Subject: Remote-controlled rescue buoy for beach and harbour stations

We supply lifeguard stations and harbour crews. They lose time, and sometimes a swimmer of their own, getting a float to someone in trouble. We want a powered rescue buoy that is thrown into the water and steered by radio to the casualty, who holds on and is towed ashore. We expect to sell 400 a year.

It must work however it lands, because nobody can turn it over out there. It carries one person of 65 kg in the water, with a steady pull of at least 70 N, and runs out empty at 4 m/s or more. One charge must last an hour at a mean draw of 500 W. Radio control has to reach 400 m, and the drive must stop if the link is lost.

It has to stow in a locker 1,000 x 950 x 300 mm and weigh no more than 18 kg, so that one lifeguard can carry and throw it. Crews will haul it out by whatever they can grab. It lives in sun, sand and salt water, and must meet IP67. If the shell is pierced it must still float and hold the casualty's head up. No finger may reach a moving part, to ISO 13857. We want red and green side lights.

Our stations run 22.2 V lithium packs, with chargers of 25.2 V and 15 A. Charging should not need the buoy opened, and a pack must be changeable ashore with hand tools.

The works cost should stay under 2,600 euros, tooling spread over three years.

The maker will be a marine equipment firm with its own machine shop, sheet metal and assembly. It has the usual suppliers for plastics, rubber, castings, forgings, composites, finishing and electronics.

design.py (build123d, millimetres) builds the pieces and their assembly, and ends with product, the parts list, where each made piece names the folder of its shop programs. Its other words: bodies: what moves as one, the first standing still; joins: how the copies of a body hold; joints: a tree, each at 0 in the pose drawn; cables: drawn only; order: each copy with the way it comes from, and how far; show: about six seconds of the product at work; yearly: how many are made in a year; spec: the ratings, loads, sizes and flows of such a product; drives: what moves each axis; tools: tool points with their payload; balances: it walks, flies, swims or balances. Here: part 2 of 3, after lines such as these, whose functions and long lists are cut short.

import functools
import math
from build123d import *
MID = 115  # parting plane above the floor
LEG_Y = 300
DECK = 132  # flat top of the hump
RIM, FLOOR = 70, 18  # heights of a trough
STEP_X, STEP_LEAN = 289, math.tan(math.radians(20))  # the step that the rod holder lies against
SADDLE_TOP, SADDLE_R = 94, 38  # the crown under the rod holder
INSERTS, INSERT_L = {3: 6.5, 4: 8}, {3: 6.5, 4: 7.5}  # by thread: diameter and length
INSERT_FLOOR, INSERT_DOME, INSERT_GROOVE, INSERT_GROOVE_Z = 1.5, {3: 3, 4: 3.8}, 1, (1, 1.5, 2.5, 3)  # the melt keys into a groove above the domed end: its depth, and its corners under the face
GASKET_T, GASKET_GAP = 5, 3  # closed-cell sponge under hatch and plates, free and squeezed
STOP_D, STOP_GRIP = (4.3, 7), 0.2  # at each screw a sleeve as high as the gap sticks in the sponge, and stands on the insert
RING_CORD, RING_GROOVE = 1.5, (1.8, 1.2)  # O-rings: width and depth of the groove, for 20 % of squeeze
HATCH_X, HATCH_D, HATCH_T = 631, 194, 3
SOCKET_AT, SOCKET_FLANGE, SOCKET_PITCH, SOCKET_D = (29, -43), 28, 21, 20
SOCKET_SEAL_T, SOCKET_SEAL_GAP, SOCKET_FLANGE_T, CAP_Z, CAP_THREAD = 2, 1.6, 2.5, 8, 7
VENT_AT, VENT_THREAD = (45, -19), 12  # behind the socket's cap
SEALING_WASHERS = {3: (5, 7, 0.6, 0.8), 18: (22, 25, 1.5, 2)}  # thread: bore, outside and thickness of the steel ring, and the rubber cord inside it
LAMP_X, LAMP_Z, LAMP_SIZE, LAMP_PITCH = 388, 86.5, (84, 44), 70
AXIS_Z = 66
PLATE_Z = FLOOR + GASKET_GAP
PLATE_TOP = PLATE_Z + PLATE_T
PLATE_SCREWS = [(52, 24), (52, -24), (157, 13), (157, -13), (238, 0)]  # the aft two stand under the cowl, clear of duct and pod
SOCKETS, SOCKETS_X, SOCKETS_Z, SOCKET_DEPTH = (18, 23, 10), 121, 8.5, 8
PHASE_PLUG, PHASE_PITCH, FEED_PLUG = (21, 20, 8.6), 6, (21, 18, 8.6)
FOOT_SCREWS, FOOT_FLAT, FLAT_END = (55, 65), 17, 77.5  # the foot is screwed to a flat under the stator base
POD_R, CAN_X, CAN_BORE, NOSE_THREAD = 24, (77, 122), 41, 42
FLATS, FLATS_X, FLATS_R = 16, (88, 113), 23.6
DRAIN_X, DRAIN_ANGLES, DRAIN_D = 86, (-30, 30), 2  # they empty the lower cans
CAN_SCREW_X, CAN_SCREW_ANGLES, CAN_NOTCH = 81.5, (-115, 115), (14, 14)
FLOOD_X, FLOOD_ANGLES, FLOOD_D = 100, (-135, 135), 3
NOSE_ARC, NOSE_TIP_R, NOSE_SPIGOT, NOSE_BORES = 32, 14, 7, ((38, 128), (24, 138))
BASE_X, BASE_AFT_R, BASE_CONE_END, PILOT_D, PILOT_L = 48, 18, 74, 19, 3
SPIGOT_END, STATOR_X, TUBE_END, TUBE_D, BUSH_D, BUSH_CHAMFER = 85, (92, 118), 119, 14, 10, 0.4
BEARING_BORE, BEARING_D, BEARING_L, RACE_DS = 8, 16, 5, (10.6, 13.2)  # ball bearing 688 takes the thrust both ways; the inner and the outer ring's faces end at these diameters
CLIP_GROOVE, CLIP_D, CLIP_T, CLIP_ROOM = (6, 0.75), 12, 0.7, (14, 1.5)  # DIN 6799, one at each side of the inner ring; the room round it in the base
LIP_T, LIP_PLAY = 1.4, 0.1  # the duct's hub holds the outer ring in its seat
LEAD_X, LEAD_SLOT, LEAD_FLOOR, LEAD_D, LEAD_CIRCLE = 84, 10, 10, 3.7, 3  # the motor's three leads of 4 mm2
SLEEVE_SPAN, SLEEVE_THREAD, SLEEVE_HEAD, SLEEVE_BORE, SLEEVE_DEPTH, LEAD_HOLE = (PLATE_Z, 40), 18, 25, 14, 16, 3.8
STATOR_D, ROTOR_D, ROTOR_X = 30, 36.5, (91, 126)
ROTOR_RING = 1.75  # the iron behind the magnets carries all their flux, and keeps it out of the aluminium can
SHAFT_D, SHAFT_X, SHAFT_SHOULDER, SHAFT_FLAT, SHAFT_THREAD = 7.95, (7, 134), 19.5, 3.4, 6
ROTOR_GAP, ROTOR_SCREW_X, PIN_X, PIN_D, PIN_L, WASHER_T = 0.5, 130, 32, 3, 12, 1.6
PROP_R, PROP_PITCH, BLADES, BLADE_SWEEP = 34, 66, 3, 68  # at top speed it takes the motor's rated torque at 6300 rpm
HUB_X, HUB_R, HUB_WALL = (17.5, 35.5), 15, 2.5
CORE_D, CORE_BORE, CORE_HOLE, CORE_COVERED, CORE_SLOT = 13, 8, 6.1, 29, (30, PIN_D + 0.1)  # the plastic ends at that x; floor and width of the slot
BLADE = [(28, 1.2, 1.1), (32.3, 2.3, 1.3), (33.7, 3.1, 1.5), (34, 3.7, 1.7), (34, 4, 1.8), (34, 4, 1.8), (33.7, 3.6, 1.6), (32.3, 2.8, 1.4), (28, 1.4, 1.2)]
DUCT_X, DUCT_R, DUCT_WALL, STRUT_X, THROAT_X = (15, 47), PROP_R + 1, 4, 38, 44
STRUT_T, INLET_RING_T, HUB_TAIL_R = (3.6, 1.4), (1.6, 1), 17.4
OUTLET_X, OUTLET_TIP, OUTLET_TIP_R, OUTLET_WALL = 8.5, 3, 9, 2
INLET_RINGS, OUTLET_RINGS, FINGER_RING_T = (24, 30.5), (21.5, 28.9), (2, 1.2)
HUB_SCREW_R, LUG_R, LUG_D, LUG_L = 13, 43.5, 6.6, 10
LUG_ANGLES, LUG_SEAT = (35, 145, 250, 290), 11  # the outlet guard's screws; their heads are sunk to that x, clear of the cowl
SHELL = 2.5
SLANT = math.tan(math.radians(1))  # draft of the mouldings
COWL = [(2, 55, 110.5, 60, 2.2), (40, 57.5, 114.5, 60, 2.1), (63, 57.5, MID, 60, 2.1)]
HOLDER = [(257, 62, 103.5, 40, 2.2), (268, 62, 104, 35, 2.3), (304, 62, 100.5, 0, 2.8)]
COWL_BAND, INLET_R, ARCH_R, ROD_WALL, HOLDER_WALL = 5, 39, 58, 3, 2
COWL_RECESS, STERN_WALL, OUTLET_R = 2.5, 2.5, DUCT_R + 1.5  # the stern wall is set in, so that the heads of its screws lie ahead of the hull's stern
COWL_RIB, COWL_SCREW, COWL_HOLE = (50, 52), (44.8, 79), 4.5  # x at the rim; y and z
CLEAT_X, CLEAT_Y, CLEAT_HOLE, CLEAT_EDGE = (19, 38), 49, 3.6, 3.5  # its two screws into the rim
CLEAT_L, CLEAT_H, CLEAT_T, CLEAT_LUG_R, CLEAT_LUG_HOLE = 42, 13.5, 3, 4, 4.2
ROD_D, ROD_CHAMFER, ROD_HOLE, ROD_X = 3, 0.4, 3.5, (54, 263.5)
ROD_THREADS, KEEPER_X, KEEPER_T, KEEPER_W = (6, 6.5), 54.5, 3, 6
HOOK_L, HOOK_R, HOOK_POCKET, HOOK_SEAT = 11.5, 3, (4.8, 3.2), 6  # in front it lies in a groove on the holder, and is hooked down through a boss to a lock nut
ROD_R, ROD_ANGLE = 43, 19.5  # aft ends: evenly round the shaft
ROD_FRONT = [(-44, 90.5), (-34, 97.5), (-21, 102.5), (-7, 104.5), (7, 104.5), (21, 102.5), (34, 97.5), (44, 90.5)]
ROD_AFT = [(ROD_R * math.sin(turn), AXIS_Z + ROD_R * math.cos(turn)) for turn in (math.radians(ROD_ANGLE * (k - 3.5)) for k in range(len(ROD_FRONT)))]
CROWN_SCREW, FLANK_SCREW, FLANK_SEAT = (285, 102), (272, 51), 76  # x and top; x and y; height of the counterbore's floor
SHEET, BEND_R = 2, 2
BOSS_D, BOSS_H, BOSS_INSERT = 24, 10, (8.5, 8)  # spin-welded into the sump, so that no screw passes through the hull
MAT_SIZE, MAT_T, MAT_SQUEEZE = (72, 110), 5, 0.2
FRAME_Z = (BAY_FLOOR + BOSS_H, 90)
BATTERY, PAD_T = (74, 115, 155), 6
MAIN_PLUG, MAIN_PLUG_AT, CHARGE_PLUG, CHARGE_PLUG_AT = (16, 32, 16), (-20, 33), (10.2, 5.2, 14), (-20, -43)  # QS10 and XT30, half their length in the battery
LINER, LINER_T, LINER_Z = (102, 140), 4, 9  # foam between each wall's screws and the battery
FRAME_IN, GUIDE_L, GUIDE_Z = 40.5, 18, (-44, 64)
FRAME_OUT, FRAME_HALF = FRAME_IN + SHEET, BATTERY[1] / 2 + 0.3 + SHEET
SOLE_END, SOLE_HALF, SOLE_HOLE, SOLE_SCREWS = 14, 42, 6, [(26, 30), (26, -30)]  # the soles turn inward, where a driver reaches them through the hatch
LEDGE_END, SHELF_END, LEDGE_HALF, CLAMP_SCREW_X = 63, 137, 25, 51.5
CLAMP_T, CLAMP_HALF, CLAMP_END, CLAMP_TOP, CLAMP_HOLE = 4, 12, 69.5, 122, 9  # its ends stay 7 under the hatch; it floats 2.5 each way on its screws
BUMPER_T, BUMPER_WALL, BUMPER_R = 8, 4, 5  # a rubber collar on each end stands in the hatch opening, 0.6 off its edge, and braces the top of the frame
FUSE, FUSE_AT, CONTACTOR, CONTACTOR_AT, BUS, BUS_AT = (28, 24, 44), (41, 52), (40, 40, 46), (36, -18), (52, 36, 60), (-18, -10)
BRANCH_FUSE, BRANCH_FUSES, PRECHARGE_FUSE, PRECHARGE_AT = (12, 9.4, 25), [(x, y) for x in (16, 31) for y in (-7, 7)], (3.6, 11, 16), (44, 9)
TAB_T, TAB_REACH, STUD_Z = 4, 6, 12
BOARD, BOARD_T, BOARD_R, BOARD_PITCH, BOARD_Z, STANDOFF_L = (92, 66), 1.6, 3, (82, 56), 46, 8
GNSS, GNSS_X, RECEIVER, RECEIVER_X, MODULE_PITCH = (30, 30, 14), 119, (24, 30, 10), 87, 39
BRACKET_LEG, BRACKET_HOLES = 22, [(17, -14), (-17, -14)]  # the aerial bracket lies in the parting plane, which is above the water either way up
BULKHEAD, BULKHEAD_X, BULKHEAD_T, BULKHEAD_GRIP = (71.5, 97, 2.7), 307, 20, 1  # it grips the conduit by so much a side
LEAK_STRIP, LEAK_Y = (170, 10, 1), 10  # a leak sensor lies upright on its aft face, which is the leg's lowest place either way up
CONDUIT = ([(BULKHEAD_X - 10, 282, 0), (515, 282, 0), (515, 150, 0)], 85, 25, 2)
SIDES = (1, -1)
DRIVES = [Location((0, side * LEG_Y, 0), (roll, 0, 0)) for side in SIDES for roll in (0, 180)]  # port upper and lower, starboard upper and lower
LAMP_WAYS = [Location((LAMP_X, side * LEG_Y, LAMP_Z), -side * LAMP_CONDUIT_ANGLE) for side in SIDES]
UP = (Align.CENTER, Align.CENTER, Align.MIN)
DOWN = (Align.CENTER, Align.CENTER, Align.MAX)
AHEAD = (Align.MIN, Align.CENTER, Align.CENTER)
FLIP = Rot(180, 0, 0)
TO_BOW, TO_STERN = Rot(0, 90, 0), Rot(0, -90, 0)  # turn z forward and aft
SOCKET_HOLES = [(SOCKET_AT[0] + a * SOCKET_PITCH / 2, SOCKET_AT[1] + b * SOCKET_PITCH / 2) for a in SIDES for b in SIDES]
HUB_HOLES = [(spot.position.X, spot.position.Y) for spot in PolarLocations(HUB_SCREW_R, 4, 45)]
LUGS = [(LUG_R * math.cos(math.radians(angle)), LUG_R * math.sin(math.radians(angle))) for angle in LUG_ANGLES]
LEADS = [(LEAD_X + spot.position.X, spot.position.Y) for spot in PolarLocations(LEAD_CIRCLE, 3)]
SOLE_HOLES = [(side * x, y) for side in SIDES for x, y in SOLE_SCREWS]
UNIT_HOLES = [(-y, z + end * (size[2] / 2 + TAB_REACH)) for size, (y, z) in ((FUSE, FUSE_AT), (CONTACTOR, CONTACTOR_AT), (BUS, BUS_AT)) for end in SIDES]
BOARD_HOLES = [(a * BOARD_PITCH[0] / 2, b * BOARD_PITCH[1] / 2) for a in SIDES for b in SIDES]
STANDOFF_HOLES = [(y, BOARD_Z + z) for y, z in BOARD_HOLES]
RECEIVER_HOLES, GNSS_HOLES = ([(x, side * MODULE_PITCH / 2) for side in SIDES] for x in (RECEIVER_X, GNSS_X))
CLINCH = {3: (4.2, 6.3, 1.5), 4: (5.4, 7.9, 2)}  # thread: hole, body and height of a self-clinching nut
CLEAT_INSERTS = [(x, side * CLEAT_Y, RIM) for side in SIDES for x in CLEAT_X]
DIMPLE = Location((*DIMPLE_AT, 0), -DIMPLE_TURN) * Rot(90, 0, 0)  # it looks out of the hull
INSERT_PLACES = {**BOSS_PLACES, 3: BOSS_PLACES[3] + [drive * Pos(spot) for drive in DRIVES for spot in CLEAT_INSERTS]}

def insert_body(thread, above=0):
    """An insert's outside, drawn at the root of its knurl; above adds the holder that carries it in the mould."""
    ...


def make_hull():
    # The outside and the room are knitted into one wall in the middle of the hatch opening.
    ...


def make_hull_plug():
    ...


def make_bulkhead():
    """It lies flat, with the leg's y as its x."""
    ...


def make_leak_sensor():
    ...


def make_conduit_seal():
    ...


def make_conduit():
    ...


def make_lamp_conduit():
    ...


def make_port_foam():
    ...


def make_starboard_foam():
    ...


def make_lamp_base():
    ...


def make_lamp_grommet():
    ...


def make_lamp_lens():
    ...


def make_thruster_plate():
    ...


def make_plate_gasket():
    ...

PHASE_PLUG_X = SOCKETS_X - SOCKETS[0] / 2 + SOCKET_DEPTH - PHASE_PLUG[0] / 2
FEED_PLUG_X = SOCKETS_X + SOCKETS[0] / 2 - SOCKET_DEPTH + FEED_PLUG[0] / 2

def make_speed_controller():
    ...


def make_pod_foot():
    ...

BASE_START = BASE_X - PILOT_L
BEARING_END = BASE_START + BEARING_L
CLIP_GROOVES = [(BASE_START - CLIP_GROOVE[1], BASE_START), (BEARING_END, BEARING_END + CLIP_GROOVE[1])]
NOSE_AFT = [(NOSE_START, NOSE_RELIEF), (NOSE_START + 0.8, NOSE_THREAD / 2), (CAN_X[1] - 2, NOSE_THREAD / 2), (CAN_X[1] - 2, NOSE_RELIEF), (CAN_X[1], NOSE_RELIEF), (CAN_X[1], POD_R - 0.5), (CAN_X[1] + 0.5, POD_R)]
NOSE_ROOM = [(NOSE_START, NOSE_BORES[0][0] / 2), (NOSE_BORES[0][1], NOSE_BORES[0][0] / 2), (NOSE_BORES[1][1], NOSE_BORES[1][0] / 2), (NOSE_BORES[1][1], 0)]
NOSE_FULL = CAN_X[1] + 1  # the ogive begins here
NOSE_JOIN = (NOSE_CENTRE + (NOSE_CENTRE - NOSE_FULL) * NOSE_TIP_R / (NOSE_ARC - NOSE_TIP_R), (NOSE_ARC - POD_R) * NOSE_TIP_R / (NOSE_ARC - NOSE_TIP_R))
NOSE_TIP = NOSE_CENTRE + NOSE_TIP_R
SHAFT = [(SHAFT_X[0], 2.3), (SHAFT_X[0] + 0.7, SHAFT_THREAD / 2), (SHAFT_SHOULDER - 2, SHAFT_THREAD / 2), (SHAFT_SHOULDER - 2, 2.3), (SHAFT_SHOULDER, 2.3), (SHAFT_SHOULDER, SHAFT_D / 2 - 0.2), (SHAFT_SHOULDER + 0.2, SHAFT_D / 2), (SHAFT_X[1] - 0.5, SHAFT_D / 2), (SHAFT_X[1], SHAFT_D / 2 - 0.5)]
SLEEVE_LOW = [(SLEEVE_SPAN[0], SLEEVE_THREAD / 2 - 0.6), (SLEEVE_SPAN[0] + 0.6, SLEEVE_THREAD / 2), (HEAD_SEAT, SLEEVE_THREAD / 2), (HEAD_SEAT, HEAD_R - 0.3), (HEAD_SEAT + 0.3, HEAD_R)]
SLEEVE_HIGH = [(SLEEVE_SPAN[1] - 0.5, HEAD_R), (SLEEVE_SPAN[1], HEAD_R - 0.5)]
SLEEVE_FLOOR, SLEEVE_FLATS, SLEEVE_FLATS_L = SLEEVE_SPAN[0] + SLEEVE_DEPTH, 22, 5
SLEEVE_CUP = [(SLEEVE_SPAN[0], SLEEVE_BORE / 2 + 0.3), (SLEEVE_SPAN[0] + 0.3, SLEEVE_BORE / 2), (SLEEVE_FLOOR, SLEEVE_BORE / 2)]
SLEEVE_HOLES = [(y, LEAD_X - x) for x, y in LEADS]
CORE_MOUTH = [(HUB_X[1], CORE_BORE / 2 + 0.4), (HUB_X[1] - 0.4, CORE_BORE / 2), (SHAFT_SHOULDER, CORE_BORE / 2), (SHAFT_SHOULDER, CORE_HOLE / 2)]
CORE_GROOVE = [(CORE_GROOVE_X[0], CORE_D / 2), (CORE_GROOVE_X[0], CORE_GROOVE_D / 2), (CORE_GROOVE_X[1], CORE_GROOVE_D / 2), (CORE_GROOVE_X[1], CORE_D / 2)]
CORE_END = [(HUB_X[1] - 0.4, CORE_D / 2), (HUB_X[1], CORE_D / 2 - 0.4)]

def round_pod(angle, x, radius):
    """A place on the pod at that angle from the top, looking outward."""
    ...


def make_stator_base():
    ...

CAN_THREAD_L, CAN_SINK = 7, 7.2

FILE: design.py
def make_motor_can():
    (start, end), bore, thread = CAN_X, CAN_BORE / 2, NOSE_THREAD / 2
    with BuildPart() as can:
        with BuildSketch():
            inside = [(end, thread), (end - CAN_THREAD_L, thread), (end - CAN_THREAD_L, bore), (start + 0.5, bore), (start, bore + 0.5)]
            Polygon((start, POD_R - 0.3), (start + 0.3, POD_R), (end - 0.5, POD_R), (end, POD_R - 0.5), *inside, align=None)
        revolve(axis=Axis.X)
        with BuildSketch(Plane.YZ.offset(FLATS_X[0])):
            Circle(POD_R + 2)
            RegularPolygon(FLATS_R, FLATS, major_radius=False, rotation=180 / FLATS, mode=Mode.SUBTRACT)
        extrude(amount=FLATS_X[1] - FLATS_X[0], mode=Mode.SUBTRACT)
        with Locations((start, 0, -POD_R)):
            Box(*CAN_NOTCH, 14, align=AHEAD, mode=Mode.SUBTRACT)
        with Locations([round_pod(angle, CAN_SCREW_X, POD_R) for angle in CAN_SCREW_ANGLES]):
            CounterSinkHole(1.7, CAN_SINK / 2, 6, counter_sink_angle=90)
        with Locations([round_pod(angle, FLOOD_X, POD_R) for angle in FLOOD_ANGLES]):
            Hole(FLOOD_D / 2, 6)
        with Locations([round_pod(angle, DRAIN_X, POD_R) for angle in DRAIN_ANGLES]):
            Hole(DRAIN_D / 2, 6)
    return can.part


def make_nose_cone():
    with BuildPart() as nose:
        with BuildSketch():
            with BuildLine():
                Polyline((NOSE_TIP, 0), *NOSE_ROOM[::-1], *NOSE_AFT, (NOSE_FULL, POD_R))
                RadiusArc((NOSE_FULL, POD_R), NOSE_JOIN, NOSE_ARC)
                RadiusArc(NOSE_JOIN, (NOSE_TIP, 0), NOSE_TIP_R)
            make_face()
        revolve(axis=Axis.X)
    return nose.part


SHAFT_FLAT_X = (ROTOR_SCREW_X - 2.5, ROTOR_SCREW_X + 2.5)


def make_shaft():
    with BuildPart() as shaft:
        with BuildSketch():
            Polygon((SHAFT_X[0], 0), *SHAFT, (SHAFT_X[1], 0), align=None)
            with Locations((BASE_START, 0)):  # seat of the bearing
                Rectangle(BEARING_L, BEARING_BORE / 2, align=Align.MIN)
            with Locations([(start, CLIP_GROOVE[0] / 2) for start, _ in CLIP_GROOVES]):
                Rectangle(CLIP_GROOVE[1], BEARING_BORE, align=Align.MIN, mode=Mode.SUBTRACT)
        revolve(axis=Axis.X)
        with Locations((ROTOR_SCREW_X, 0, SHAFT_FLAT)):
            Box(SHAFT_FLAT_X[1] - SHAFT_FLAT_X[0], SHAFT_D, 2, align=UP, mode=Mode.SUBTRACT)
        with Locations((PIN_X, 0, 0)):
            Hole(PIN_D / 2)  # H12 for a spring pin ISO 8752
    return shaft.part


def make_cable_bush():
    with BuildPart() as bush:
        with BuildSketch():
            Polygon((SLEEVE_FLOOR, 0), *SLEEVE_CUP[::-1], *SLEEVE_LOW, *SLEEVE_HIGH, (SLEEVE_SPAN[1], 0), align=None)
        revolve(axis=Axis.X)
        with Locations([Pos(SLEEVE_SPAN[1], y, z) * TO_BOW for y, z in SLEEVE_HOLES]):
            Hole(LEAD_HOLE / 2)
        with BuildSketch(Plane.YZ.offset(SLEEVE_SPAN[1])):  # flats for a spanner
            Circle(SLEEVE_HEAD)
            Rectangle(SLEEVE_FLATS, 2 * SLEEVE_HEAD, mode=Mode.SUBTRACT)
        extrude(amount=-SLEEVE_FLATS_L, mode=Mode.SUBTRACT)
    return bush.part


def make_lead_potting():
    with BuildPart() as potting:
        with BuildSketch(Plane.XY.offset(SLEEVE_SPAN[0])):
            with Locations((LEAD_X, 0)):
                Circle(SLEEVE_BORE / 2)
            with Locations(LEADS):
                Circle(LEAD_D / 2, mode=Mode.SUBTRACT)
        extrude(amount=SLEEVE_DEPTH)
    return potting.part


def on_helix(hand, angle, radius, ahead=0.0):
    """A point of the first blade's pitch surface, at that angle from the middle of the blade."""
    turn = math.radians(hand * angle)
    return Vector(sum(HUB_X) / 2 + PROP_PITCH * angle / 360 + ahead, radius * math.cos(turn), radius * math.sin(turn))


def blades(hand):
    """hand: 1 right, -1 left."""
    sections, root = [], HUB_R - HUB_WALL / 2
    for k, (tip, thick, thin) in enumerate(BLADE):
        angle = BLADE_SWEEP * (k / (len(BLADE) - 1) - 0.5)
        corners = [(root, -thick / 2), (tip, -thin / 2), (tip, thin / 2), (root, thick / 2)]
        sections.append(Wire.make_polygon([on_helix(hand, angle, radius, ahead) for radius, ahead in corners]))
    blade = Solid.make_loft(sections)
    return [blade.rotate(Axis.X, k * 360 / BLADES) for k in range(BLADES)]


def aft_of_parting(hand, inner, outer, aft):
    """What lies between two radii behind the mould's parting: the pitch surface at each blade, then a ramp down to the next."""
    edge, parts = BLADE_SWEEP / 2 + 4, []
    for start, end, rise in ((-edge, edge, 1), (edge, 360 / BLADES - edge, -1)):
        sections = []
        for k in range(9):
            angle = start + (end - start) * k / 8
            low, high = (on_helix(hand, angle, radius, PROP_PITCH * (rise * edge * (k / 4 - 1) - angle) / 360) for radius in (inner, outer))
            sections.append(Wire.make_polygon([low, high, Vector(aft, high.Y, high.Z), Vector(aft, low.Y, low.Z)]))
        parts.append(Solid.make_loft(sections))
    return [part.rotate(Axis.X, k * 360 / BLADES) for k in range(BLADES) for part in parts]


def make_propeller_hub():
    with BuildPart() as core:
        with BuildSketch():
            Polygon((HUB_X[0], CORE_HOLE / 2), (HUB_X[0], CORE_D / 2), *CORE_GROOVE, *CORE_END, *CORE_MOUTH, align=None)
        revolve(axis=Axis.X)
        with Locations((CORE_SLOT[0], 0, 0)):
            Box(10, CORE_SLOT[1], 2 * CORE_D, align=AHEAD, mode=Mode.SUBTRACT)  # slot for the drive pin
    return core.part


def hub_cup():
    """A cup with a sleeve round the steel hub, open and drafted ahead."""
    with BuildPart() as cup:
        with BuildSketch():
            (aft, front), floor, sleeve = HUB_X, HUB_X[0] + 3, CORE_D / 2
            room = [(front, HUB_R - HUB_WALL), (floor, HUB_R - HUB_WALL - 0.3), (floor, sleeve + HUB_WALL + 0.2), (CORE_COVERED, sleeve + HUB_WALL)]
            Polygon((aft, sleeve), (aft, HUB_R - 0.1), (front, HUB_R - 0.35), *room, (CORE_COVERED, sleeve), *CORE_GROOVE[::-1], align=None)
        revolve(axis=Axis.X)
    return cup.part


def hub_cone():
    """The hub's outside behind the parting, drafted aft."""
    return Solid.make_cone(HUB_R, HUB_R + 0.25, HUB_X[1] - HUB_X[0], Plane((HUB_X[0], 0, 0), x_dir=(0, 0, -1), z_dir=(1, 0, 0)))


def propeller(hand):
    cup, cone, vanes = hub_cup(), hub_cone(), blades(hand)
    pads = [cone & sector for sector in aft_of_parting(hand, HUB_R - 1, HUB_R + 3, HUB_X[0] - 2)]
    with BuildPart() as screw:
        add(cup)
        add(pads)
        add(vanes)
    return screw.part


def make_port_propeller():
    return propeller(1)


def make_starboard_propeller():
    return propeller(-1)


HUB_BORE, LIP_X = BASE_AFT_R - 2, BASE_START - LIP_PLAY
HUB_FLOOR = LIP_X - LIP_T


def lugs(aft, length):
    """The lugs for the outlet guard's screws, each on a rib from the ring."""
    with BuildPart() as ears:
        with BuildSketch(Plane.YZ.offset(aft)):
            for angle, lug in zip(LUG_ANGLES, LUGS):
                with Locations(Location(lug, angle)):
                    Circle(LUG_D / 2)
                    Rectangle(LUG_D, 3.4, align=(Align.MAX, Align.CENTER))
        extrude(amount=length, taper=1)
    return ears.part


def hoop(aft, front, radius, thick, thin):
    """The section of a ring that thins ahead."""
    return [(aft, radius - thick / 2), (front, radius - thin / 2), (front, radius + thin / 2), (aft, radius + thick / 2)]


def foil(middle, thick, thin):
    """The section of a strut or ring of the inlet, about that line."""
    with BuildSketch() as section:
        with BuildLine():
            Polyline((THROAT_X, middle + thick / 2), (STRUT_X, middle + thin / 2), (STRUT_X, middle - thin / 2), (THROAT_X, middle - thick / 2))
            ThreePointArc((THROAT_X, middle - thick / 2), (THROAT_X + 0.45 * thick, middle), (THROAT_X, middle + thick / 2))
        make_face()
    return section.sketch


def make_duct():
    (aft, front), outer, ears = DUCT_X, DUCT_R + DUCT_WALL, lugs(DUCT_X[0], LUG_L)
    rings, strut = [foil(radius, *INLET_RING_T) for radius in INLET_RINGS], foil(0, *STRUT_T)
    with BuildPart() as duct:
        with BuildSketch():
            with BuildLine():  # the ring, with its flared inlet
                Polyline((front, outer - 1.6), (front, outer - 0.5), (aft, outer), (aft, DUCT_R + 0.4), (THROAT_X, DUCT_R))
                TangentArc((THROAT_X, DUCT_R), (front, outer - 1.6), tangent=(1, 2 * SLANT))
            make_face()
            hub = [(BASE_X - 0.5, PILOT_D / 2 + 0.05), (BASE_X, PILOT_D / 2 + 0.55), (BASE_X, BASE_AFT_R), (THROAT_X, BASE_AFT_R + 0.1), (STRUT_X, HUB_TAIL_R), (STRUT_X, HUB_BORE + 0.2), (HUB_FLOOR, HUB_BORE)]
            Polygon(*hub, (HUB_FLOOR, CLIP_ROOM[0] / 2), (LIP_X, CLIP_ROOM[0] / 2), (LIP_X, PILOT_D / 2 + 0.05), align=None)
            add(rings)
        revolve(axis=Axis.X)
        with BuildSketch(*(Plane(round_pod(angle, 0, BASE_AFT_R - 1)) for angle in range(45, 360, 90))):
            add(strut)
        extrude(amount=outer - BASE_AFT_R)
        add(ears)
        with Locations([Pos(aft - 1, y, z) * TO_BOW for y, z in LUGS]):
            Cone(1.27, 1.13, LUG_L + 2, align=UP, mode=Mode.SUBTRACT)
        with Locations([Pos(BASE_X, y, z) * TO_BOW for y, z in HUB_HOLES]):
            Hole(1.7, BASE_X - HUB_FLOOR)
    return duct.part


def head_rooms():
    """What is sunk in the outlet guard's lugs for the heads of its screws."""
    return [Solid.make_cone(LUG_D / 2 + 0.3, LUG_D / 2 + 0.1, LUG_SEAT - OUTLET_X, Plane((OUTLET_X, y, z), z_dir=(1, 0, 0))) for y, z in LUGS]


def make_outlet_guard():
    """A grille behind the propeller, with a cup over its nut"""
    aft, front, ears, heads = OUTLET_X, DUCT_X[0], lugs(OUTLET_X, DUCT_X[0] - OUTLET_X), head_rooms()
    with BuildPart() as guard:
        with BuildSketch():
            floor, inner = OUTLET_TIP + OUTLET_WALL, HUB_R - OUTLET_WALL
            Polygon((OUTLET_TIP, 0), (floor, 0), (floor, OUTLET_TIP_R - 0.8), (aft + 0.8, inner - 0.2), (front, inner), (front, HUB_R - 0.2), (aft, HUB_R), (OUTLET_TIP, OUTLET_TIP_R), align=None)
            for radius in OUTLET_RINGS:
                Polygon(*hoop(aft, front, radius, *FINGER_RING_T), align=None)
            Polygon(*hoop(aft, front, DUCT_R + 1.6, 2.6, 2.35), align=None)
        revolve(axis=Axis.X)
        with BuildSketch(Plane.YZ.offset(aft)):
            with PolarLocations((HUB_R + DUCT_R) / 2, 4, 45):
                Rectangle(DUCT_R - HUB_R + 2, OUTLET_WALL)
        extrude(amount=front - aft, taper=1.5)
        add(ears)
        add(heads, mode=Mode.SUBTRACT)
        with Locations([Pos(front, y, z) * TO_BOW for y, z in LUGS]):
            Hole(1.7)
    return guard.part


def make_stator():
    start, end = STATOR_X
    with BuildPart() as stator:
        with BuildSketch(Plane.YZ.offset(start)):  # twelve teeth
            Circle(STATOR_D / 2)
            with PolarLocations(STATOR_D / 2, 12, 15):
                Rectangle(2, 1.6, mode=Mode.SUBTRACT)
            Circle(TUBE_D / 2, mode=Mode.SUBTRACT)
        extrude(amount=end - start)
        chamfer(stator.edges().filter_by(GeomType.CIRCLE).filter_by(lambda e: e.radius < TUBE_D / 2 + 0.1), 0.5)
        with BuildSketch(Plane.YZ.offset(start - 3.5)):  # potted windings
            Circle(STATOR_D / 2 - 1.2)
            Circle(TUBE_D / 2 + 2.5, mode=Mode.SUBTRACT)
        extrude(amount=end - start + 7)
        with Locations((LEAD_X - 2.5, 0, -LEAD_FLOOR - 2.2)):  # the lead-out keys the stator in the base's slot
            Box(start - LEAD_X, LEAD_SLOT - 2, 4, align=AHEAD)
        with Locations([(x, y, SLEEVE_SPAN[0] - AXIS_Z) for x, y in LEADS]):  # its leads, as far as they are potted
            Cylinder(LEAD_D / 2, AXIS_Z - SLEEVE_SPAN[0] - LEAD_FLOOR - 1, align=UP)
    return stator.part


def make_rotor():
    (start, end), hub = ROTOR_X, TUBE_END + 1 + ROTOR_GAP
    with BuildPart() as rotor:
        with BuildSketch():
            Polygon((start, ROTOR_D / 2), (end, ROTOR_D / 2), (end, 8), (SHAFT_X[1], 8), (SHAFT_X[1], 4), (hub, 4), (hub, 7), (end - 3, 7), (end - 3, ROTOR_D / 2 - ROTOR_RING), (start, ROTOR_D / 2 - ROTOR_RING), align=None)
        revolve(axis=Axis.X)
        with BuildSketch(Plane.YZ.offset(STATOR_X[0])):  # fourteen magnets
            Circle(ROTOR_D / 2 - 0.5)
            Circle(STATOR_D / 2 + 0.5, mode=Mode.SUBTRACT)
            with PolarLocations(STATOR_D / 2 + 1, 14):
                Rectangle(2, 1.5, mode=Mode.SUBTRACT)
        extrude(amount=STATOR_X[1] - STATOR_X[0])
        with Locations([Pos(end, side * 12.5, 0) * TO_BOW for side in SIDES]):
            Hole(3, 3.5)  # vents
        with Locations((ROTOR_SCREW_X, 0, 8)):
            Hole(2, 6)  # M4
    return rotor.part


def make_bush():
    with BuildPart() as bush:
        Cylinder(BUSH_D / 2, 9, align=DOWN)
        Cylinder(7.5, 1, align=UP)
        Hole(4.01)
    return bush.part


def make_outer_ring():
    """The bearing's outer ring, with its balls and cage."""
    with BuildPart() as race:
        Cylinder(BEARING_D / 2, BEARING_L, align=UP)
        Hole(RACE_DS[0] / 2 + 0.05)
        with Locations((0, 0, 0), (0, 0, BEARING_L)):
            Cylinder(RACE_DS[1] / 2, 0.6, mode=Mode.SUBTRACT)
    return race.part


def make_shaft_clip():
    with BuildPart() as clip:
        with BuildSketch():
            Circle(CLIP_D / 2)
            Circle(CLIP_GROOVE[0] / 2, mode=Mode.SUBTRACT)
            Rectangle(CLIP_D, 0.88 * CLIP_GROOVE[0], align=(Align.MIN, Align.CENTER), mode=Mode.SUBTRACT)
        extrude(amount=CLIP_T)
    return clip.part


# ================================================================ Guard
def arch(x, half, top, centre, n, less=0.0):
    """A section of cowl or rod holder above the rim; less gives the inside of a wall, which reaches below the rim."""
    high, foot = top - centre, RIM - bool(less)
    wide = half / (1 - ((RIM - centre) / high) ** n) ** (1 / n) - less
    high -= less
    start = math.atan2((foot - centre) / high, (1 - ((foot - centre) / high) ** n) ** (1 / n))
    points = []
    for k in range(17):
        turn = start + (math.pi - 2 * start) * k / 16
        reach = (abs(math.cos(turn)) ** n + math.sin(turn) ** n) ** (-1 / n)
        points.append(Vector(x, wide * reach * math.cos(turn), centre + high * reach * math.sin(turn)))
    return Wire([Edge.make_spline(points, parameters=list(range(17))), Edge.make_line(points[-1], points[0])])


def hood(rows, less=0.0):
    """The ruled loft through the arches."""
    rows = [(rows[0][0] - 2, *rows[0][1:]), *rows[1:-1], (rows[-1][0] + 2, *rows[-1][1:])]
    return Solid.make_loft([arch(*row, less) for row in rows], ruled=True)


def between(start, end, lean=SLANT):
    """A slice across the guard from start to end at the rim, which narrows upward by its draft."""
    with BuildPart() as slab:
        with BuildSketch(Plane.XZ):
            Polygon((start - 5 * lean, RIM - 5), (end + 5 * lean, RIM - 5), (end - 60 * lean, RIM + 60), (start + 60 * lean, RIM + 60), align=None)
        extrude(amount=80, both=True)
    return slab.part


def bore(radius, z, start, end):
    return Solid.make_cylinder(radius, end - start, Plane((start, 0, z), x_dir=(0, 0, -1), z_dir=(1, 0, 0)))


@functools.cache
def cowl_outside():
    (aft, half, *_), (seam, wide, *_), (front, *_) = COWL
    whole, ends = hood(COWL), between(aft, front)
    with BuildPart() as cowl:
        add(whole)
        with BuildSketch(Plane.XY.offset(RIM)):  # band along the foot
            side = [(aft - 2, half + 0.4), (seam, wide + 0.4), (front + 2, wide + 0.4)]
            Polygon(*[(x, -y) for x, y in side], *side[::-1], align=None)
        extrude(amount=COWL_BAND, taper=8)
        add(ends, mode=Mode.INTERSECT)
    return cowl.part


@functools.cache
def cowl_hollows():
    """The room over the duct, the slot for the rods' keeper, the inlet and the outlet."""
    aft, front, inside = COWL[0][0], COWL[-1][0], hood(COWL, SHELL)
    rooms = [inside & between(aft + COWL_RECESS + STERN_WALL, COWL_RIB[0]), inside & between(COWL_RIB[1], front - ROD_WALL)]
    return [*rooms, bore(OUTLET_R, AXIS_Z, aft - 5, aft + 10), bore(INLET_R, AXIS_Z, COWL_RIB[0] - 5, front + 5)]


def cowl_recess():
    """The room inside the rim behind the stern wall; it widens aft, and takes a socket of 11 on each screw."""
    aft, *section = COWL[0]
    return Solid.make_loft([arch(aft - 30, *section, 0.3), arch(aft + 5, *section, 1.6)], ruled=True) - between(aft + COWL_RECESS, COWL[-1][0], 0)


def cowl_pins():
    """The holes for the rods, each with its lead-in, and those for the screws in stern wall and rib."""
    mouth, r = COWL[-1][0] - ROD_WALL / 2, ROD_HOLE / 2
    with BuildPart() as pin:
        with BuildSketch():
            Polygon((ROD_X[0] + 3, 0), (ROD_X[0] + 3, r), (mouth, r), (mouth + 2, r + 1.2), (ROD_X[0] + 30, r + 1.2), (ROD_X[0] + 30, 0), align=None)
        revolve(axis=Axis.X)
    return [Pos(0, y, z) * pin.part for y, z in ROD_AFT], [Pos(0, side * COWL_SCREW[0], 0) * bore(COWL_HOLE / 2, COWL_SCREW[1], 0, COWL_RIB[1] + 1) for side in SIDES]


def cowl_seam():
    seam = COWL[1][0]
    return between(seam - 0.4, seam + 0.4, 0) - hood(COWL, 0.3) - Solid.make_box(80, 160, 10 + COWL_BAND, Plane((0, -80, RIM - 9.5)))


def make_cowl():
    outside, hollows, (rods, screws), seam = cowl_outside(), [*cowl_hollows(), cowl_recess()], cowl_pins(), cowl_seam()
    with BuildPart() as cowl:
        add(outside)
        add(seam, mode=Mode.SUBTRACT)
        for hollow in hollows:
            add(hollow, mode=Mode.SUBTRACT)
        add(rods + screws, mode=Mode.SUBTRACT)
    return cowl.part


CLEAT_TOP = RIM + CLEAT_H
CLEAT_START = COWL[0][0] + COWL_RECESS + STERN_WALL + SLANT * CLEAT_H  # against the cowl's stern wall
CLEAT_SOLE = (CLEAT_X[1] - CLEAT_X[0] + 8, CLEAT_Y + CLEAT_EDGE - COWL_SCREW[0], 1.5)  # it reaches outward for the screws: length, width, corner


def cleat(side):
    """A U of strip on the rim, with its aft lug tapped M4; side: 1 left, -1 right."""
    y, z = side * COWL_SCREW[0], COWL_SCREW[1]
    with BuildPart() as strip:
        with BuildSketch(Plane.XZ.offset(-y)):
            with Locations((CLEAT_START + CLEAT_L / 2, CLEAT_TOP)):
                RectangleRounded(CLEAT_L, 2 * CLEAT_H, 2 * CLEAT_T)
                RectangleRounded(CLEAT_L - 2 * CLEAT_T, 2 * (CLEAT_H - CLEAT_T), CLEAT_T, mode=Mode.SUBTRACT)
        extrude(amount=CLEAT_LUG_R, both=True)
        split(bisect_by=Plane.XY.offset(CLEAT_TOP), keep=Keep.BOTTOM)
        fillet(strip.edges().filter_by(Axis.X).group_by(Axis.Z)[-1], CLEAT_LUG_R - 1)
        with BuildSketch(Plane((sum(CLEAT_X) / 2, y + side * CLEAT_SOLE[1] / 2, RIM))):
            RectangleRounded(*CLEAT_SOLE)
        extrude(amount=CLEAT_T)
        with Locations([(x, side * CLEAT_Y, RIM + CLEAT_T) for x in CLEAT_X]):
            Hole(CLEAT_HOLE / 2)
        for x, d in ((CLEAT_START + CLEAT_T, 4), (CLEAT_START + CLEAT_L, CLEAT_LUG_HOLE)):
            with Locations(Pos(x, y, z) * TO_BOW):
                Hole(d / 2, CLEAT_T + 1)
    return strip.part


def make_left_cleat():
    return cleat(1)


def make_right_cleat():
    return cleat(-1)


KEEPER = Plane.YZ.offset(KEEPER_X).location * Pos(0, AXIS_Z, 0)


def keeper_holes():
    """Where each rod leaves the keeper's front face; each place looks along its rod."""
    rods = [Plane(KEEPER.inverse() * place * TO_BOW) for place in rod_places()]
    return [rod.offset((KEEPER_T - rod.origin.Z) / rod.z_dir.Z).location for rod in rods]


def make_rod_keeper():
    holes, sweep_angle = keeper_holes(), ROD_ANGLE * (len(ROD_AFT) - 1)
    with BuildPart() as keeper:
        with BuildSketch():
            with BuildLine(mode=Mode.PRIVATE) as middle:
                CenterArc((0, 0), ROD_R, 90 - sweep_angle / 2, sweep_angle)
            SlotArc(middle.wire(), KEEPER_W)
        extrude(amount=KEEPER_T)
        with Locations(holes):
            Hole(ROD_D / 2, KEEPER_T + 1)  # M3
    return keeper.part


POCKET_X = ROD_X[1] - 0.4  # behind the hook's axis, to clear the inside of its bend


def holder_screw_holes():
    with BuildPart() as holes:
        with Locations((CROWN_SCREW[0], 0, CROWN_SCREW[1])):
            Cone(1.7, 3.4, 1.7, align=DOWN)
            Cylinder(3.4, 5, align=UP)
            Cone(1.6, 1.75, CROWN_SCREW[1] - SADDLE_TOP + 1, align=DOWN)
        with Locations([(FLANK_SCREW[0], side * FLANK_SCREW[1], FLANK_SEAT) for side in SIDES]):
            Cone(3.1, 3.5, 22, align=UP)
            Cone(1.7, 1.8, FLANK_SEAT - RIM, align=DOWN)
    return holes.part


@functools.cache
def holder_outside():
    return hood(HOLDER) & between(HOLDER[0][0], HOLDER[-1][0] + 1)


def hook_bosses():
    """A boss for each hook, tied to the aft wall, with a seat for the nut that is square to the hook."""
    with BuildPart() as boss:
        with BuildSketch(Plane.XY.offset(-HOOK_SEAT - 1)):
            SlotCenterPoint(((HOLDER[0][0] + POCKET_X) / 2, 0), (POCKET_X, 0), 7.6)
        extrude(amount=HOOK_SEAT + 6, taper=-1)
    return [(Pos(0, y, z) * boss.part).split(Plane(place).offset(-HOOK_SEAT)) for (y, z), place in zip(ROD_FRONT, rod_places())]


@functools.cache
def holder_hollows():
    """The room round the bosses of screws and hooks, and the arch over the hull's saddle."""
    aft, front, inside, hooks = HOLDER[0][0], HOLDER[-1][0], hood(HOLDER, SHELL), hook_bosses()
    with BuildPart() as bosses:
        with Locations((CROWN_SCREW[0], 0, SADDLE_TOP - 2)):
            Cone(4, 4.3, 15, align=UP)
        with Locations([(FLANK_SCREW[0], side * FLANK_SCREW[1], RIM - 2) for side in SIDES]):
            Cone(5.2, 5.7, 28, align=UP)
        add(hooks)
    return [(inside & between(aft + HOLDER_WALL, front + 1)) - bosses.part, bore(ARCH_R, SADDLE_TOP - ARCH_R, aft - 5, front + 5)]


def hook_seats():
    """The slot and the groove for each rod, open upward."""
    r = HOOK_POCKET[1] / 2
    with BuildPart() as pocket:
        with BuildSketch(Plane((POCKET_X, 0, -HOOK_SEAT - 0.5))):
            SlotOverall(*HOOK_POCKET)
        extrude(amount=HOOK_SEAT + 6, taper=-1)
    with BuildPart() as groove:
        with BuildSketch(Plane((POCKET_X - ROD_X[1], 0, r - ROD_D / 2), x_dir=(0, 1, 0), z_dir=(1, 0, 0))):
            Circle(r)
            Polygon((r, 0), (r + 0.3, 5), (-r - 0.3, 5), (-r, 0), align=None)
        extrude(amount=HOLDER[0][0] - 1 - POCKET_X)
    return [Pos(0, y, z) * pocket.part + place * groove.part for (y, z), place in zip(ROD_FRONT, rod_places())]


HOLDER_FRONT = Plane((STEP_X - 0.5, 0, RIM), x_dir=(0, 1, 0), z_dir=(1, 0, -STEP_LEAN))


def make_rod_holder():
    outside, hollows, rods, screws = holder_outside(), holder_hollows(), hook_seats(), holder_screw_holes()
    with BuildPart() as holder:
        add(outside)
        split(bisect_by=HOLDER_FRONT, keep=Keep.BOTTOM)
        for hollow in hollows:
            add(hollow, mode=Mode.SUBTRACT)
        add(rods + [screws], mode=Mode.SUBTRACT)
    return holder.part


def make_guard_rod():
    with BuildLine() as line:
        FilletPolyline((ROD_X[0] - ROD_X[1], 0, 0), (0, 0, 0), (0, 0, -HOOK_L), radius=HOOK_R)
    path = line.wires()[0]
    with BuildPart() as rod:
        with BuildSketch(Plane(path @ 0, z_dir=path % 0)):
            Circle(ROD_D / 2)
        sweep(path=path)
        chamfer([face.edge() for face in rod.faces().filter_by(GeomType.PLANE)], ROD_CHAMFER)
    return rod.part


def rod_places():
    """Each rod runs from its hook through the middle of its hole in the cowl."""
    places = []
    for aft, front in zip(ROD_AFT, ROD_FRONT):
        hook = Vector(ROD_X[1], *front)
        along = hook - Vector(COWL[-1][0] - ROD_WALL, *aft)
        places.append(Plane(hook, x_dir=along, z_dir=along.cross(Vector(0, 0, 1)).cross(along)).location)
    return places

# ================================================================ Equipment bay
def frame_wall(ledge_end, web_holes, ledge_holes):
    """One wall of the battery frame: a web with a sole, a ledge and two guides."""
    (low, high), bend = FRAME_Z, BEND_R + SHEET
    with BuildPart() as wall:
        with Locations((FRAME_IN, 0, (low + high) / 2)):
            Box(SHEET, 2 * (FRAME_HALF - bend), high - low - 2 * bend, align=AHEAD)
        flanges = [(Plane((FRAME_OUT, 0, low), x_dir=(-1, 0, 0), z_dir=(0, 1, 0)), FRAME_OUT - SOLE_END, SOLE_HALF), (Plane((FRAME_IN, 0, high), x_dir=(1, 0, 0), z_dir=(0, 1, 0)), ledge_end - FRAME_IN, LEDGE_HALF)]
        flanges += [(Plane((FRAME_OUT, side * FRAME_HALF, sum(GUIDE_Z) / 2), x_dir=(-1, 0, 0), z_dir=(0, 0, side)), GUIDE_L, (GUIDE_Z[1] - GUIDE_Z[0]) / 2) for side in SIDES]
        for plane, length, half in flanges:
            with BuildSketch(plane):
                with Locations((bend, bend)):
                    Circle(bend)
                    Circle(BEND_R, mode=Mode.SUBTRACT)
                Rectangle(bend, bend, align=Align.MIN, mode=Mode.INTERSECT)
                with Locations((bend, 0)):
                    Rectangle(length - bend, SHEET, align=Align.MIN)
            extrude(amount=half, both=True)
        with Locations([Pos(FRAME_OUT, y, z) * TO_BOW for y, z in web_holes]):
            Hole(CLINCH[3][0] / 2, SHEET)
        with Locations([(x, y, low + SHEET) for x, y in SOLE_SCREWS]):
            Hole(SOLE_HOLE / 2, SHEET)
        with Locations((CLAMP_SCREW_X, 0, high)):
            Hole(CLINCH[4][0] / 2, SHEET)
        for x, y in ledge_holes:
            with Locations((x, y, high)):
                Hole(CLINCH[3][0] / 2, SHEET)
    return wall.part


def make_front_wall():
    return frame_wall(SHELF_END, BRACKET_HOLES + STANDOFF_HOLES, GNSS_HOLES)


def make_aft_wall():
    return frame_wall(LEDGE_END, UNIT_HOLES, [])


def make_aerial_bracket():
    """It carries the radio on top, and underneath the satellite receiver that serves when the buoy is upside down."""
    with BuildPart() as bracket:
        with BuildSketch(Plane.XZ) as side:
            Polygon((FRAME_OUT, 0), (FRAME_OUT, -BRACKET_LEG), (FRAME_OUT + SHEET, -BRACKET_LEG), (FRAME_OUT + SHEET, -SHEET), (SHELF_END, -SHEET), (SHELF_END, 0), align=None)
            for depth, radius in ((0, BEND_R + SHEET), (SHEET, BEND_R)):
                fillet(side.vertices().sort_by_distance((FRAME_OUT + depth, -depth))[0], radius)
        extrude(amount=LEDGE_HALF, both=True)
        with Locations([Pos(FRAME_OUT + SHEET, y, z) * TO_BOW for y, z in BRACKET_HOLES]):
            Hole(1.7, SHEET)
        with Locations(RECEIVER_HOLES + GNSS_HOLES):
            Hole(CLINCH[3][0] / 2, SHEET)
    return bracket.part


def make_sole_boss():
    with BuildPart() as boss:
        Cylinder(BOSS_D / 2, BOSS_H, align=DOWN)
        Hole(BOSS_INSERT[0] / 2, BOSS_INSERT[1])
    return boss.part


def make_battery_clamp():
    high = CLAMP_TOP - FRAME_Z[1]
    with BuildPart() as clamp:
        with BuildSketch(Plane.XZ):
            with Locations((0, high)):
                RectangleRounded(2 * CLAMP_END, 2 * high, 2 * CLAMP_T)
                RectangleRounded(2 * (CLAMP_END - CLAMP_T), 2 * (high - CLAMP_T), CLAMP_T, mode=Mode.SUBTRACT)
        extrude(amount=CLAMP_HALF, both=True)
        split(bisect_by=Plane.XY.offset(high), keep=Keep.BOTTOM)
        with GridLocations(2 * CLAMP_SCREW_X, 0, 2, 1):
            Hole(CLAMP_HOLE / 2)
    return clamp.part


def make_clamp_bumper():
    with BuildPart() as bumper:
        with BuildSketch():
            with Locations((CLAMP_END - CLAMP_T / 2, 0)):
                RectangleRounded(CLAMP_T + 2 * BUMPER_WALL, 2 * (CLAMP_HALF + BUMPER_WALL), BUMPER_R)
                Rectangle(CLAMP_T, 2 * CLAMP_HALF, mode=Mode.SUBTRACT)
        extrude(amount=BUMPER_T)
    return bumper.part


def make_clamp_pad():
    with BuildPart() as pad:
        with BuildSketch():
            RectangleRounded(BATTERY[0] - 6, 2 * CLAMP_HALF, 3)
        extrude(amount=PAD_T)
    return pad.part


def make_wall_liner():
    with BuildPart() as liner:
        with BuildSketch():
            RectangleRounded(*LINER, 5)
        extrude(amount=LINER_T)
    return liner.part


def make_bay_mat():
    with BuildPart() as mat:
        with BuildSketch():
            RectangleRounded(*MAT_SIZE, 6)
            with Locations(SOLE_HOLES):  # the screws' heads locate it
                Circle(5, mode=Mode.SUBTRACT)
        extrude(amount=MAT_T)
    return mat.part


def make_main_board():
    with BuildPart() as board:
        with BuildSketch():
            RectangleRounded(*BOARD, BOARD_R)
            with Locations(BOARD_HOLES):
                Circle(1.6, mode=Mode.SUBTRACT)
        extrude(amount=BOARD_T)
    return board.part


def make_battery():
    with BuildPart() as battery:
        with BuildSketch():
            RectangleRounded(*BATTERY[:2], 6)
        extrude(amount=BATTERY[2])
        chamfer(battery.edges().filter_by(Plane.XY), 1.5)
        for (length, width, height), spot in ((MAIN_PLUG, MAIN_PLUG_AT), (CHARGE_PLUG, CHARGE_PLUG_AT)):  # sockets QS10 and XT30
            with Locations((*spot, BATTERY[2])):
                Box(length + 0.2, width + 0.2, height, mode=Mode.SUBTRACT)
        with BuildSketch(Plane.XZ.offset(CLAMP_HALF + 6)):  # lifting bail
            with Locations((0, BATTERY[2])):
                RectangleRounded(64, 24, 5)
                RectangleRounded(56, 18, 2, mode=Mode.SUBTRACT)
        extrude(amount=8)
    return battery.part


def plug_body(size):
    """A plug or a fuse, by its outside."""
    with BuildPart() as plug:
        Box(*size)
    return plug.part


def unit(size, studs=()):
    """A bought unit on the wall at x = 0, with a screw tab at each end; size: depth, width, height."""
    pitch = size[2] + 2 * TAB_REACH
    with BuildPart() as box:
        Box(*size, align=AHEAD)
        chamfer(box.edges().filter_by(Axis.X), 1.5)
        with BuildSketch(Plane.YZ):
            SlotCenterToCenter(pitch, 9, rotation=90)
            with GridLocations(0, pitch, 1, 2):
                Circle(1.7, mode=Mode.SUBTRACT)
        extrude(amount=TAB_T)
        for z in studs:
            with Locations(Pos(size[0], 0, z) * TO_BOW):
                Cylinder(5.5, 4, align=UP)
                Cylinder(3, 9, align=UP)
    return box.part


def make_distribution_block():
    body = unit(BUS)
    with BuildPart() as block:
        add(body)
        for (length, width, height), spots in ((BRANCH_FUSE, BRANCH_FUSES), (PRECHARGE_FUSE, [PRECHARGE_AT])):
            with Locations([(x, y, BUS[2] / 2) for x, y in spots]):
                Box(length + 0.1, width + 0.1, height, mode=Mode.SUBTRACT)
    return block.part


def module(size):
    """A bought module on shelf or bracket, with a screw tab at each side."""
    with BuildPart() as box:
        Box(*size, align=UP)
        fillet(box.edges().filter_by(Axis.Z), 3)
        with BuildSketch():
            SlotCenterToCenter(MODULE_PITCH, 9, rotation=90)
            with GridLocations(0, MODULE_PITCH, 1, 2):
                Circle(1.7, mode=Mode.SUBTRACT)
        extrude(amount=TAB_T)
    return box.part


def make_vent():
    with BuildPart() as vent:
        with BuildSketch():
            RegularPolygon(8.5, 6, major_radius=False)
        extrude(amount=3)
        Cylinder(7.5, 6, align=UP)
        Cylinder(VENT_THREAD / 2 + RING_GROOVE[0], RING_GROOVE[1], align=UP, mode=Mode.SUBTRACT)
        with Locations((0, 0, RING_GROOVE[1])):
            Cylinder(VENT_THREAD / 2, 8 + RING_GROOVE[1], align=DOWN)
    return vent.part


# ================================================================ Standard parts
def screw(kind, d, length):
    """kind: "sunk" ISO 10642, "cap" ISO 4762, "button" ISO 7380, "pan" for plastics, "set" ISO 4026, "thumb" DIN 653."""
    r = d / 2
    head = {
        "sunk": [(r, -0.62 * d), (1.12 * d, 0)],
        "cap": [(r, 0), (0.92 * d, 0), (0.92 * d, 0.9 * d), (0.82 * d, d)],
        "button": [(r, 0), (0.95 * d, 0), (0.95 * d, 0.1 * d), (0.75 * d, 0.36 * d), (0.42 * d, 0.55 * d)],
        "pan": [(r, 0), (0.95 * d, 0), (0.95 * d, 0.45 * d), (0.62 * d, 0.83 * d)],
        "set": [(r, 0)],
        "thumb": [(r, 0), (2 * d, 0), (2 * d, 0.9 * d)],
    }[kind]
    top = head[-1][1]
    with BuildPart() as part:
        with BuildSketch(Plane.XZ):
            Polygon((0, -length), (0.78 * r, -length), (r, 0.12 * d - length), *head, (0, top), align=None)
        revolve(axis=Axis.Z)
        if kind != "thumb":
            with BuildSketch(Plane.XY.offset(top)):
                RegularPolygon({"cap": 0.41, "set": 0.25}.get(kind, 0.31) * d, 6, major_radius=False)
            extrude(amount=-0.42 * d, mode=Mode.SUBTRACT)
    return part.part


def hex_screw(d, length, flats, head):
    """ISO 4017, threaded to the head."""
    with BuildPart() as part:
        Cylinder(d / 2, length, align=DOWN)
        chamfer(part.edges().sort_by(Axis.Z)[0], 0.12 * d)
        with BuildSketch():
            RegularPolygon(flats / 2, 6, major_radius=False)
        extrude(amount=head)
    return part.part


def ring(bore, d, height):
    with BuildPart() as part:
        Cylinder(d / 2, height, align=UP)
        Hole(bore / 2)
    return part.part


def o_ring(bore, cord):
    with BuildPart() as part:
        Torus((bore + cord) / 2, cord / 2)
    return part.part


def lock_nut(thread, flats, body, height):
    """ISO 10511"""
    with BuildPart() as nut:
        with BuildSketch():
            RegularPolygon(flats / 2, 6, major_radius=False, rotation=30)
        extrude(amount=body)
        with Locations((0, 0, body)):
            Cone(0.47 * flats, 0.4 * flats, height - body, align=UP)
        Hole(thread / 2)
    return nut.part


def hex_nut(thread, flats, height):
    with BuildPart() as nut:
        with BuildSketch():
            RegularPolygon(flats / 2, 6, major_radius=False)
            Circle(thread / 2, mode=Mode.SUBTRACT)
        extrude(amount=height)
    return nut.part


def clinch_nut(thread):
    hole, body, height = CLINCH[thread]
    with BuildPart() as nut:
        Cylinder(body / 2, height, align=UP)
        Cylinder(hole / 2, 0.9, align=DOWN)
        Hole(thread / 2)
    return nut.part


def blind_insert(thread, d, length):
    with BuildPart() as insert:
        Cylinder(d / 2, length, align=DOWN)
        Hole(thread / 2, length - 1)
    return insert.part


def moulded_insert(thread):
    body = insert_body(thread)
    with BuildPart() as insert:
        add(body)
        Hole(thread / 2, INSERT_L[thread] - INSERT_FLOOR)
    return insert.part


def make_drive_pin():
    with BuildPart() as pin:
        Cylinder(PIN_D / 2, PIN_L, align=DOWN)
        chamfer(pin.edges().filter_by(GeomType.CIRCLE), 0.6, 0.3)
        Hole(PIN_D / 2 - 0.6)
        with Locations((0, -PIN_D / 2, 0)):
            Box(0.36, PIN_D, PIN_L, align=DOWN, mode=Mode.SUBTRACT)
    return pin.part


# ================================================================ Assembly
HULL = Pos(0, 0, MID)
GUARDS = [HULL * drive for drive in DRIVES]
PODS = [guard * Pos(0, 0, AXIS_Z) for guard in GUARDS]
HATCH = HULL * Pos(HATCH_X, 0, DECK)
SOCKET = HATCH * Pos(*SOCKET_AT, SOCKET_SEAL_GAP)
LAMPS = [HULL * Pos(LAMP_X, side * LEG_Y, LAMP_Z) for side in SIDES]
BAY = HULL * Pos(HATCH_X, 0, 0)
AFT = BAY * Rot(0, 0, 180)
BOARD_PLACE = BAY * Plane((FRAME_IN + STANDOFF_L, 0, BOARD_Z), x_dir=(0, 1, 0), z_dir=(1, 0, 0)).location
WALL_HOLES = [AFT * Pos(0, y, z) for y, z in UNIT_HOLES]
BRACKET_SEATS = [BAY * Pos(0, y, z) for y, z in BRACKET_HOLES]
SHELF, UNDER_BRACKET = BAY * Pos(0, 0, FRAME_Z[1]), BAY * Pos(0, 0, -SHEET) * FLIP
SHELF_HOLES = [face * Pos(x, y, 0) for face, holes in ((SHELF, GNSS_HOLES), (BAY, RECEIVER_HOLES), (UNDER_BRACKET, GNSS_HOLES)) for x, y in holes]
BOSSES = [BAY * Pos(x, y, FRAME_Z[0]) for x, y in SOLE_HOLES]
SOCKET_SEATS = [HATCH * Pos(x, y, SOCKET_SEAL_GAP + SOCKET_FLANGE_T) for x, y in SOCKET_HOLES]
VENT = HATCH * Pos(*VENT_AT, 0)
LEGS = [HULL, HULL * FLIP]  # port and starboard
BULKHEAD_PLACE = Plane.YZ.offset(BULKHEAD_X).location * Pos(LEG_Y, 0, 0)
BLOCK = AFT * Pos(FRAME_OUT, -BUS_AT[0], BUS_AT[1])

if __name__ == "__main__":
    conduit, lamp_conduit, lamp_base, lens = make_conduit(), make_lamp_conduit(), make_lamp_base(), make_lamp_lens()
    bulkhead, leak_sensor, conduit_seal, stop, bumper = make_bulkhead(), make_leak_sensor(), make_conduit_seal(), ring(*STOP_D, GASKET_GAP), make_clamp_bumper()
    plate, plate_gasket, foot, cable_bush, potting, grommet = make_thruster_plate(), make_plate_gasket(), make_pod_foot(), make_cable_bush(), make_lead_potting(), make_lamp_grommet()
    base, can, nose, stator, rotor = make_stator_base(), make_motor_can(), make_nose_cone(), make_stator(), make_rotor()
    shaft, bush, pin, duct, outlet = make_shaft(), make_bush(), make_drive_pin(), make_duct(), make_outlet_guard()
    inner_ring, outer_ring, clip = ring(BEARING_BORE, RACE_DS[0], BEARING_L), make_outer_ring(), make_shaft_clip()
    right_hand, left_hand, hub, washer, nut = make_port_propeller(), make_starboard_propeller(), make_propeller_hub(), ring(6.4, 12, WASHER_T), lock_nut(SHAFT_THREAD, 10, 5.2, 7)
    left_cleat, right_cleat, keeper, rod_nut = make_left_cleat(), make_right_cleat(), make_rod_keeper(), lock_nut(ROD_D, 5.5, 2.4, 4)
    phase_plug, feed_plug, branch_fuse = plug_body(PHASE_PLUG), plug_body(FEED_PLUG), plug_body(BRANCH_FUSE)
    cowl, holder, rod, liner, boss = make_cowl(), make_rod_holder(), make_guard_rod(), make_wall_liner(), make_sole_boss()
    controller, satellite, standoff, m3_nut, m4_nut = make_speed_controller(), module(GNSS), ring(3, CLINCH[3][0], STANDOFF_L), clinch_nut(3), clinch_nut(4)
    m3_insert, m4_insert, m5_insert = moulded_insert(3), moulded_insert(4), blind_insert(5, *BOSS_INSERT)
    hatch_screw, plate_screw, foot_screw, can_screw, crown_screw = screw("sunk", 4, 10), screw("sunk", 4, 12), screw("sunk", 4, 35), screw("sunk", 3, 10), screw("sunk", 3, 12)
    cap_screw, lamp_screw, unit_screw, bracket_screw, bay_screw = screw("cap", 3, 10), screw("button", 3, 10), screw("button", 3, 8), screw("button", 3, 6), screw("button", 5, 8)
    set_screw, pan_screw, thumb_screw, cowl_screw = screw("set", 4, 4), screw("pan", 2.9, 13), screw("thumb", 4, 10), hex_screw(4, 50, 7, 2.8)
    (socket_washer, socket_cord), (bush_washer, bush_cord) = ((ring(*steel), o_ring(thread, cord)) for thread, (*steel, cord) in SEALING_WASHERS.items())
    socket_washer_t, bush_washer_t = (sizes[2] for sizes in SEALING_WASHERS.values())
    assembly = Compound(children=[
        HULL * make_hull(),  # Hull-1
        HULL * DIMPLE * make_hull_plug(),  # Hull plug-1
        HULL * make_port_foam(),  # Port foam-1
        HULL * make_starboard_foam(),  # Starboard foam-1
        *[leg * BULKHEAD_PLACE * bulkhead for leg in LEGS],  # Bulkhead
        *[leg * BULKHEAD_PLACE * Pos(LEAK_Y, 0, 0) * leak_sensor for leg in LEGS],  # Leak sensor
        *[leg * conduit for leg in LEGS],  # Conduit
        *[leg * Pos(CONDUIT[0][-1]) * Rot(90, 0, 0) * conduit_seal for leg in LEGS],  # Conduit seal
        *[HULL * place * lamp_conduit for place in LAMP_WAYS],  # Lamp conduit
        *[HULL * place * m4_insert for place in INSERT_PLACES[4]],  # Insert M4
        *[HULL * place * m3_insert for place in INSERT_PLACES[3]],  # Insert M3
        *[guard * Pos(0, 0, FLOOR + (GASKET_GAP - GASKET_T) / 2) * plate_gasket for guard in GUARDS],  # Plate gasket
        *[guard * Pos(0, 0, PLATE_Z) * plate for guard in GUARDS],  # Thruster plate
        *[guard * Pos(x, y, FLOOR) * stop for guard in GUARDS for x, y in PLATE_SCREWS],  # Plate stop
        *[guard * Pos(x, y, PLATE_TOP) * plate_screw for guard in GUARDS for x, y in PLATE_SCREWS],  # Plate screw
        *[guard * controller for guard in GUARDS],  # Speed controller
        *[guard * Pos(PHASE_PLUG_X, 0, SOCKETS_Z) * phase_plug for guard in GUARDS],  # Phase plug
        *[guard * Pos(FEED_PLUG_X, 0, SOCKETS_Z) * feed_plug for guard in GUARDS],  # Feed plug
        *[guard * Pos(LEAD_X, 0, 0) * TO_STERN * cable_bush for guard in GUARDS],  # Cable bush
        *[guard * Pos(LEAD_X, 0, PLATE_TOP) * bush_washer for guard in GUARDS],  # Bush washer
        *[guard * Pos(LEAD_X, 0, PLATE_TOP + bush_washer_t / 2) * bush_cord for guard in GUARDS],  # Bush washer seal
        *[guard * potting for guard in GUARDS],  # Lead potting
        *[guard * Pos(x, 0, PLATE_Z) * FLIP * foot_screw for guard in GUARDS for x in FOOT_SCREWS],  # Foot screw
        *[pod * foot for pod in PODS],  # Pod foot
        *[pod * base for pod in PODS],  # Stator base
        *[pod * stator for pod in PODS],  # Stator
        *[pod * Pos(TUBE_END, 0, 0) * TO_BOW * bush for pod in PODS],  # Bush
        *[pod * shaft for pod in PODS],  # Shaft
        *[pod * rotor for pod in PODS],  # Rotor
        *[pod * Pos(BASE_START, 0, 0) * TO_BOW * inner_ring for pod in PODS],  # Bearing inner ring
        *[pod * Pos(BASE_START, 0, 0) * TO_BOW * outer_ring for pod in PODS],  # Bearing outer ring
        *[pod * Pos(x, 0, 0) * TO_BOW * clip for pod in PODS for x in (BASE_START - CLIP_T, BEARING_END)],  # Shaft clip
        *[pod * Pos(ROTOR_SCREW_X, 0, SHAFT_FLAT + 4) * set_screw for pod in PODS],  # Set screw
        *[pod * Pos(PIN_X, 0, PIN_L / 2) * pin for pod in PODS],  # Drive pin
        *[pod * can for pod in PODS],  # Motor can
        *[pod * round_pod(angle, CAN_SCREW_X, POD_R - CAN_SINK / 2 + 3.36) * can_screw for pod in PODS for angle in CAN_SCREW_ANGLES],  # Can screw
        *[pod * nose for pod in PODS],  # Nose cone
        *[pod * duct for pod in PODS],  # Duct
        *[pod * Pos(HUB_FLOOR, y, z) * TO_STERN * cap_screw for pod in PODS for y, z in HUB_HOLES],  # Duct screw
        *[pod * hub for pod in PODS],  # Propeller hub
        *[pod * right_hand for pod in PODS[:2]],  # Port propeller
        *[pod * left_hand for pod in PODS[2:]],  # Starboard propeller
        *[pod * Pos(HUB_X[0], 0, 0) * TO_STERN * washer for pod in PODS],  # Propeller washer
        *[pod * Pos(HUB_X[0] - WASHER_T, 0, 0) * TO_STERN * nut for pod in PODS],  # Propeller nut
        *[pod * outlet for pod in PODS],  # Outlet guard
        *[pod * Pos(LUG_SEAT, y, z) * TO_STERN * pan_screw for pod in PODS for y, z in LUGS],  # Outlet screw
        *[guard * left_cleat for guard in GUARDS],  # Left cleat
        *[guard * right_cleat for guard in GUARDS],  # Right cleat
        *[guard * Pos(x, y, z + CLEAT_T) * bracket_screw for guard in GUARDS for x, y, z in CLEAT_INSERTS],  # Cleat screw
        *[guard * cowl for guard in GUARDS],  # Cowl
        *[guard * Pos(COWL[0][0] + COWL_RECESS, side * COWL_SCREW[0], COWL_SCREW[1]) * TO_STERN * cowl_screw for guard in GUARDS for side in SIDES],  # Cowl screw
        *[guard * KEEPER * keeper for guard in GUARDS],  # Rod keeper
        *[guard * place * rod for guard in GUARDS for place in rod_places()],  # Guard rod
        *[guard * place * Pos(0, 0, -HOOK_SEAT) * FLIP * rod_nut for guard in GUARDS for place in rod_places()],  # Rod nut
        *[guard * holder for guard in GUARDS],  # Rod holder
        *[guard * Pos(CROWN_SCREW[0], 0, CROWN_SCREW[1]) * crown_screw for guard in GUARDS],  # Crown screw
        *[guard * Pos(FLANK_SCREW[0], side * FLANK_SCREW[1], FLANK_SEAT) * cap_screw for guard in GUARDS for side in SIDES],  # Flank screw
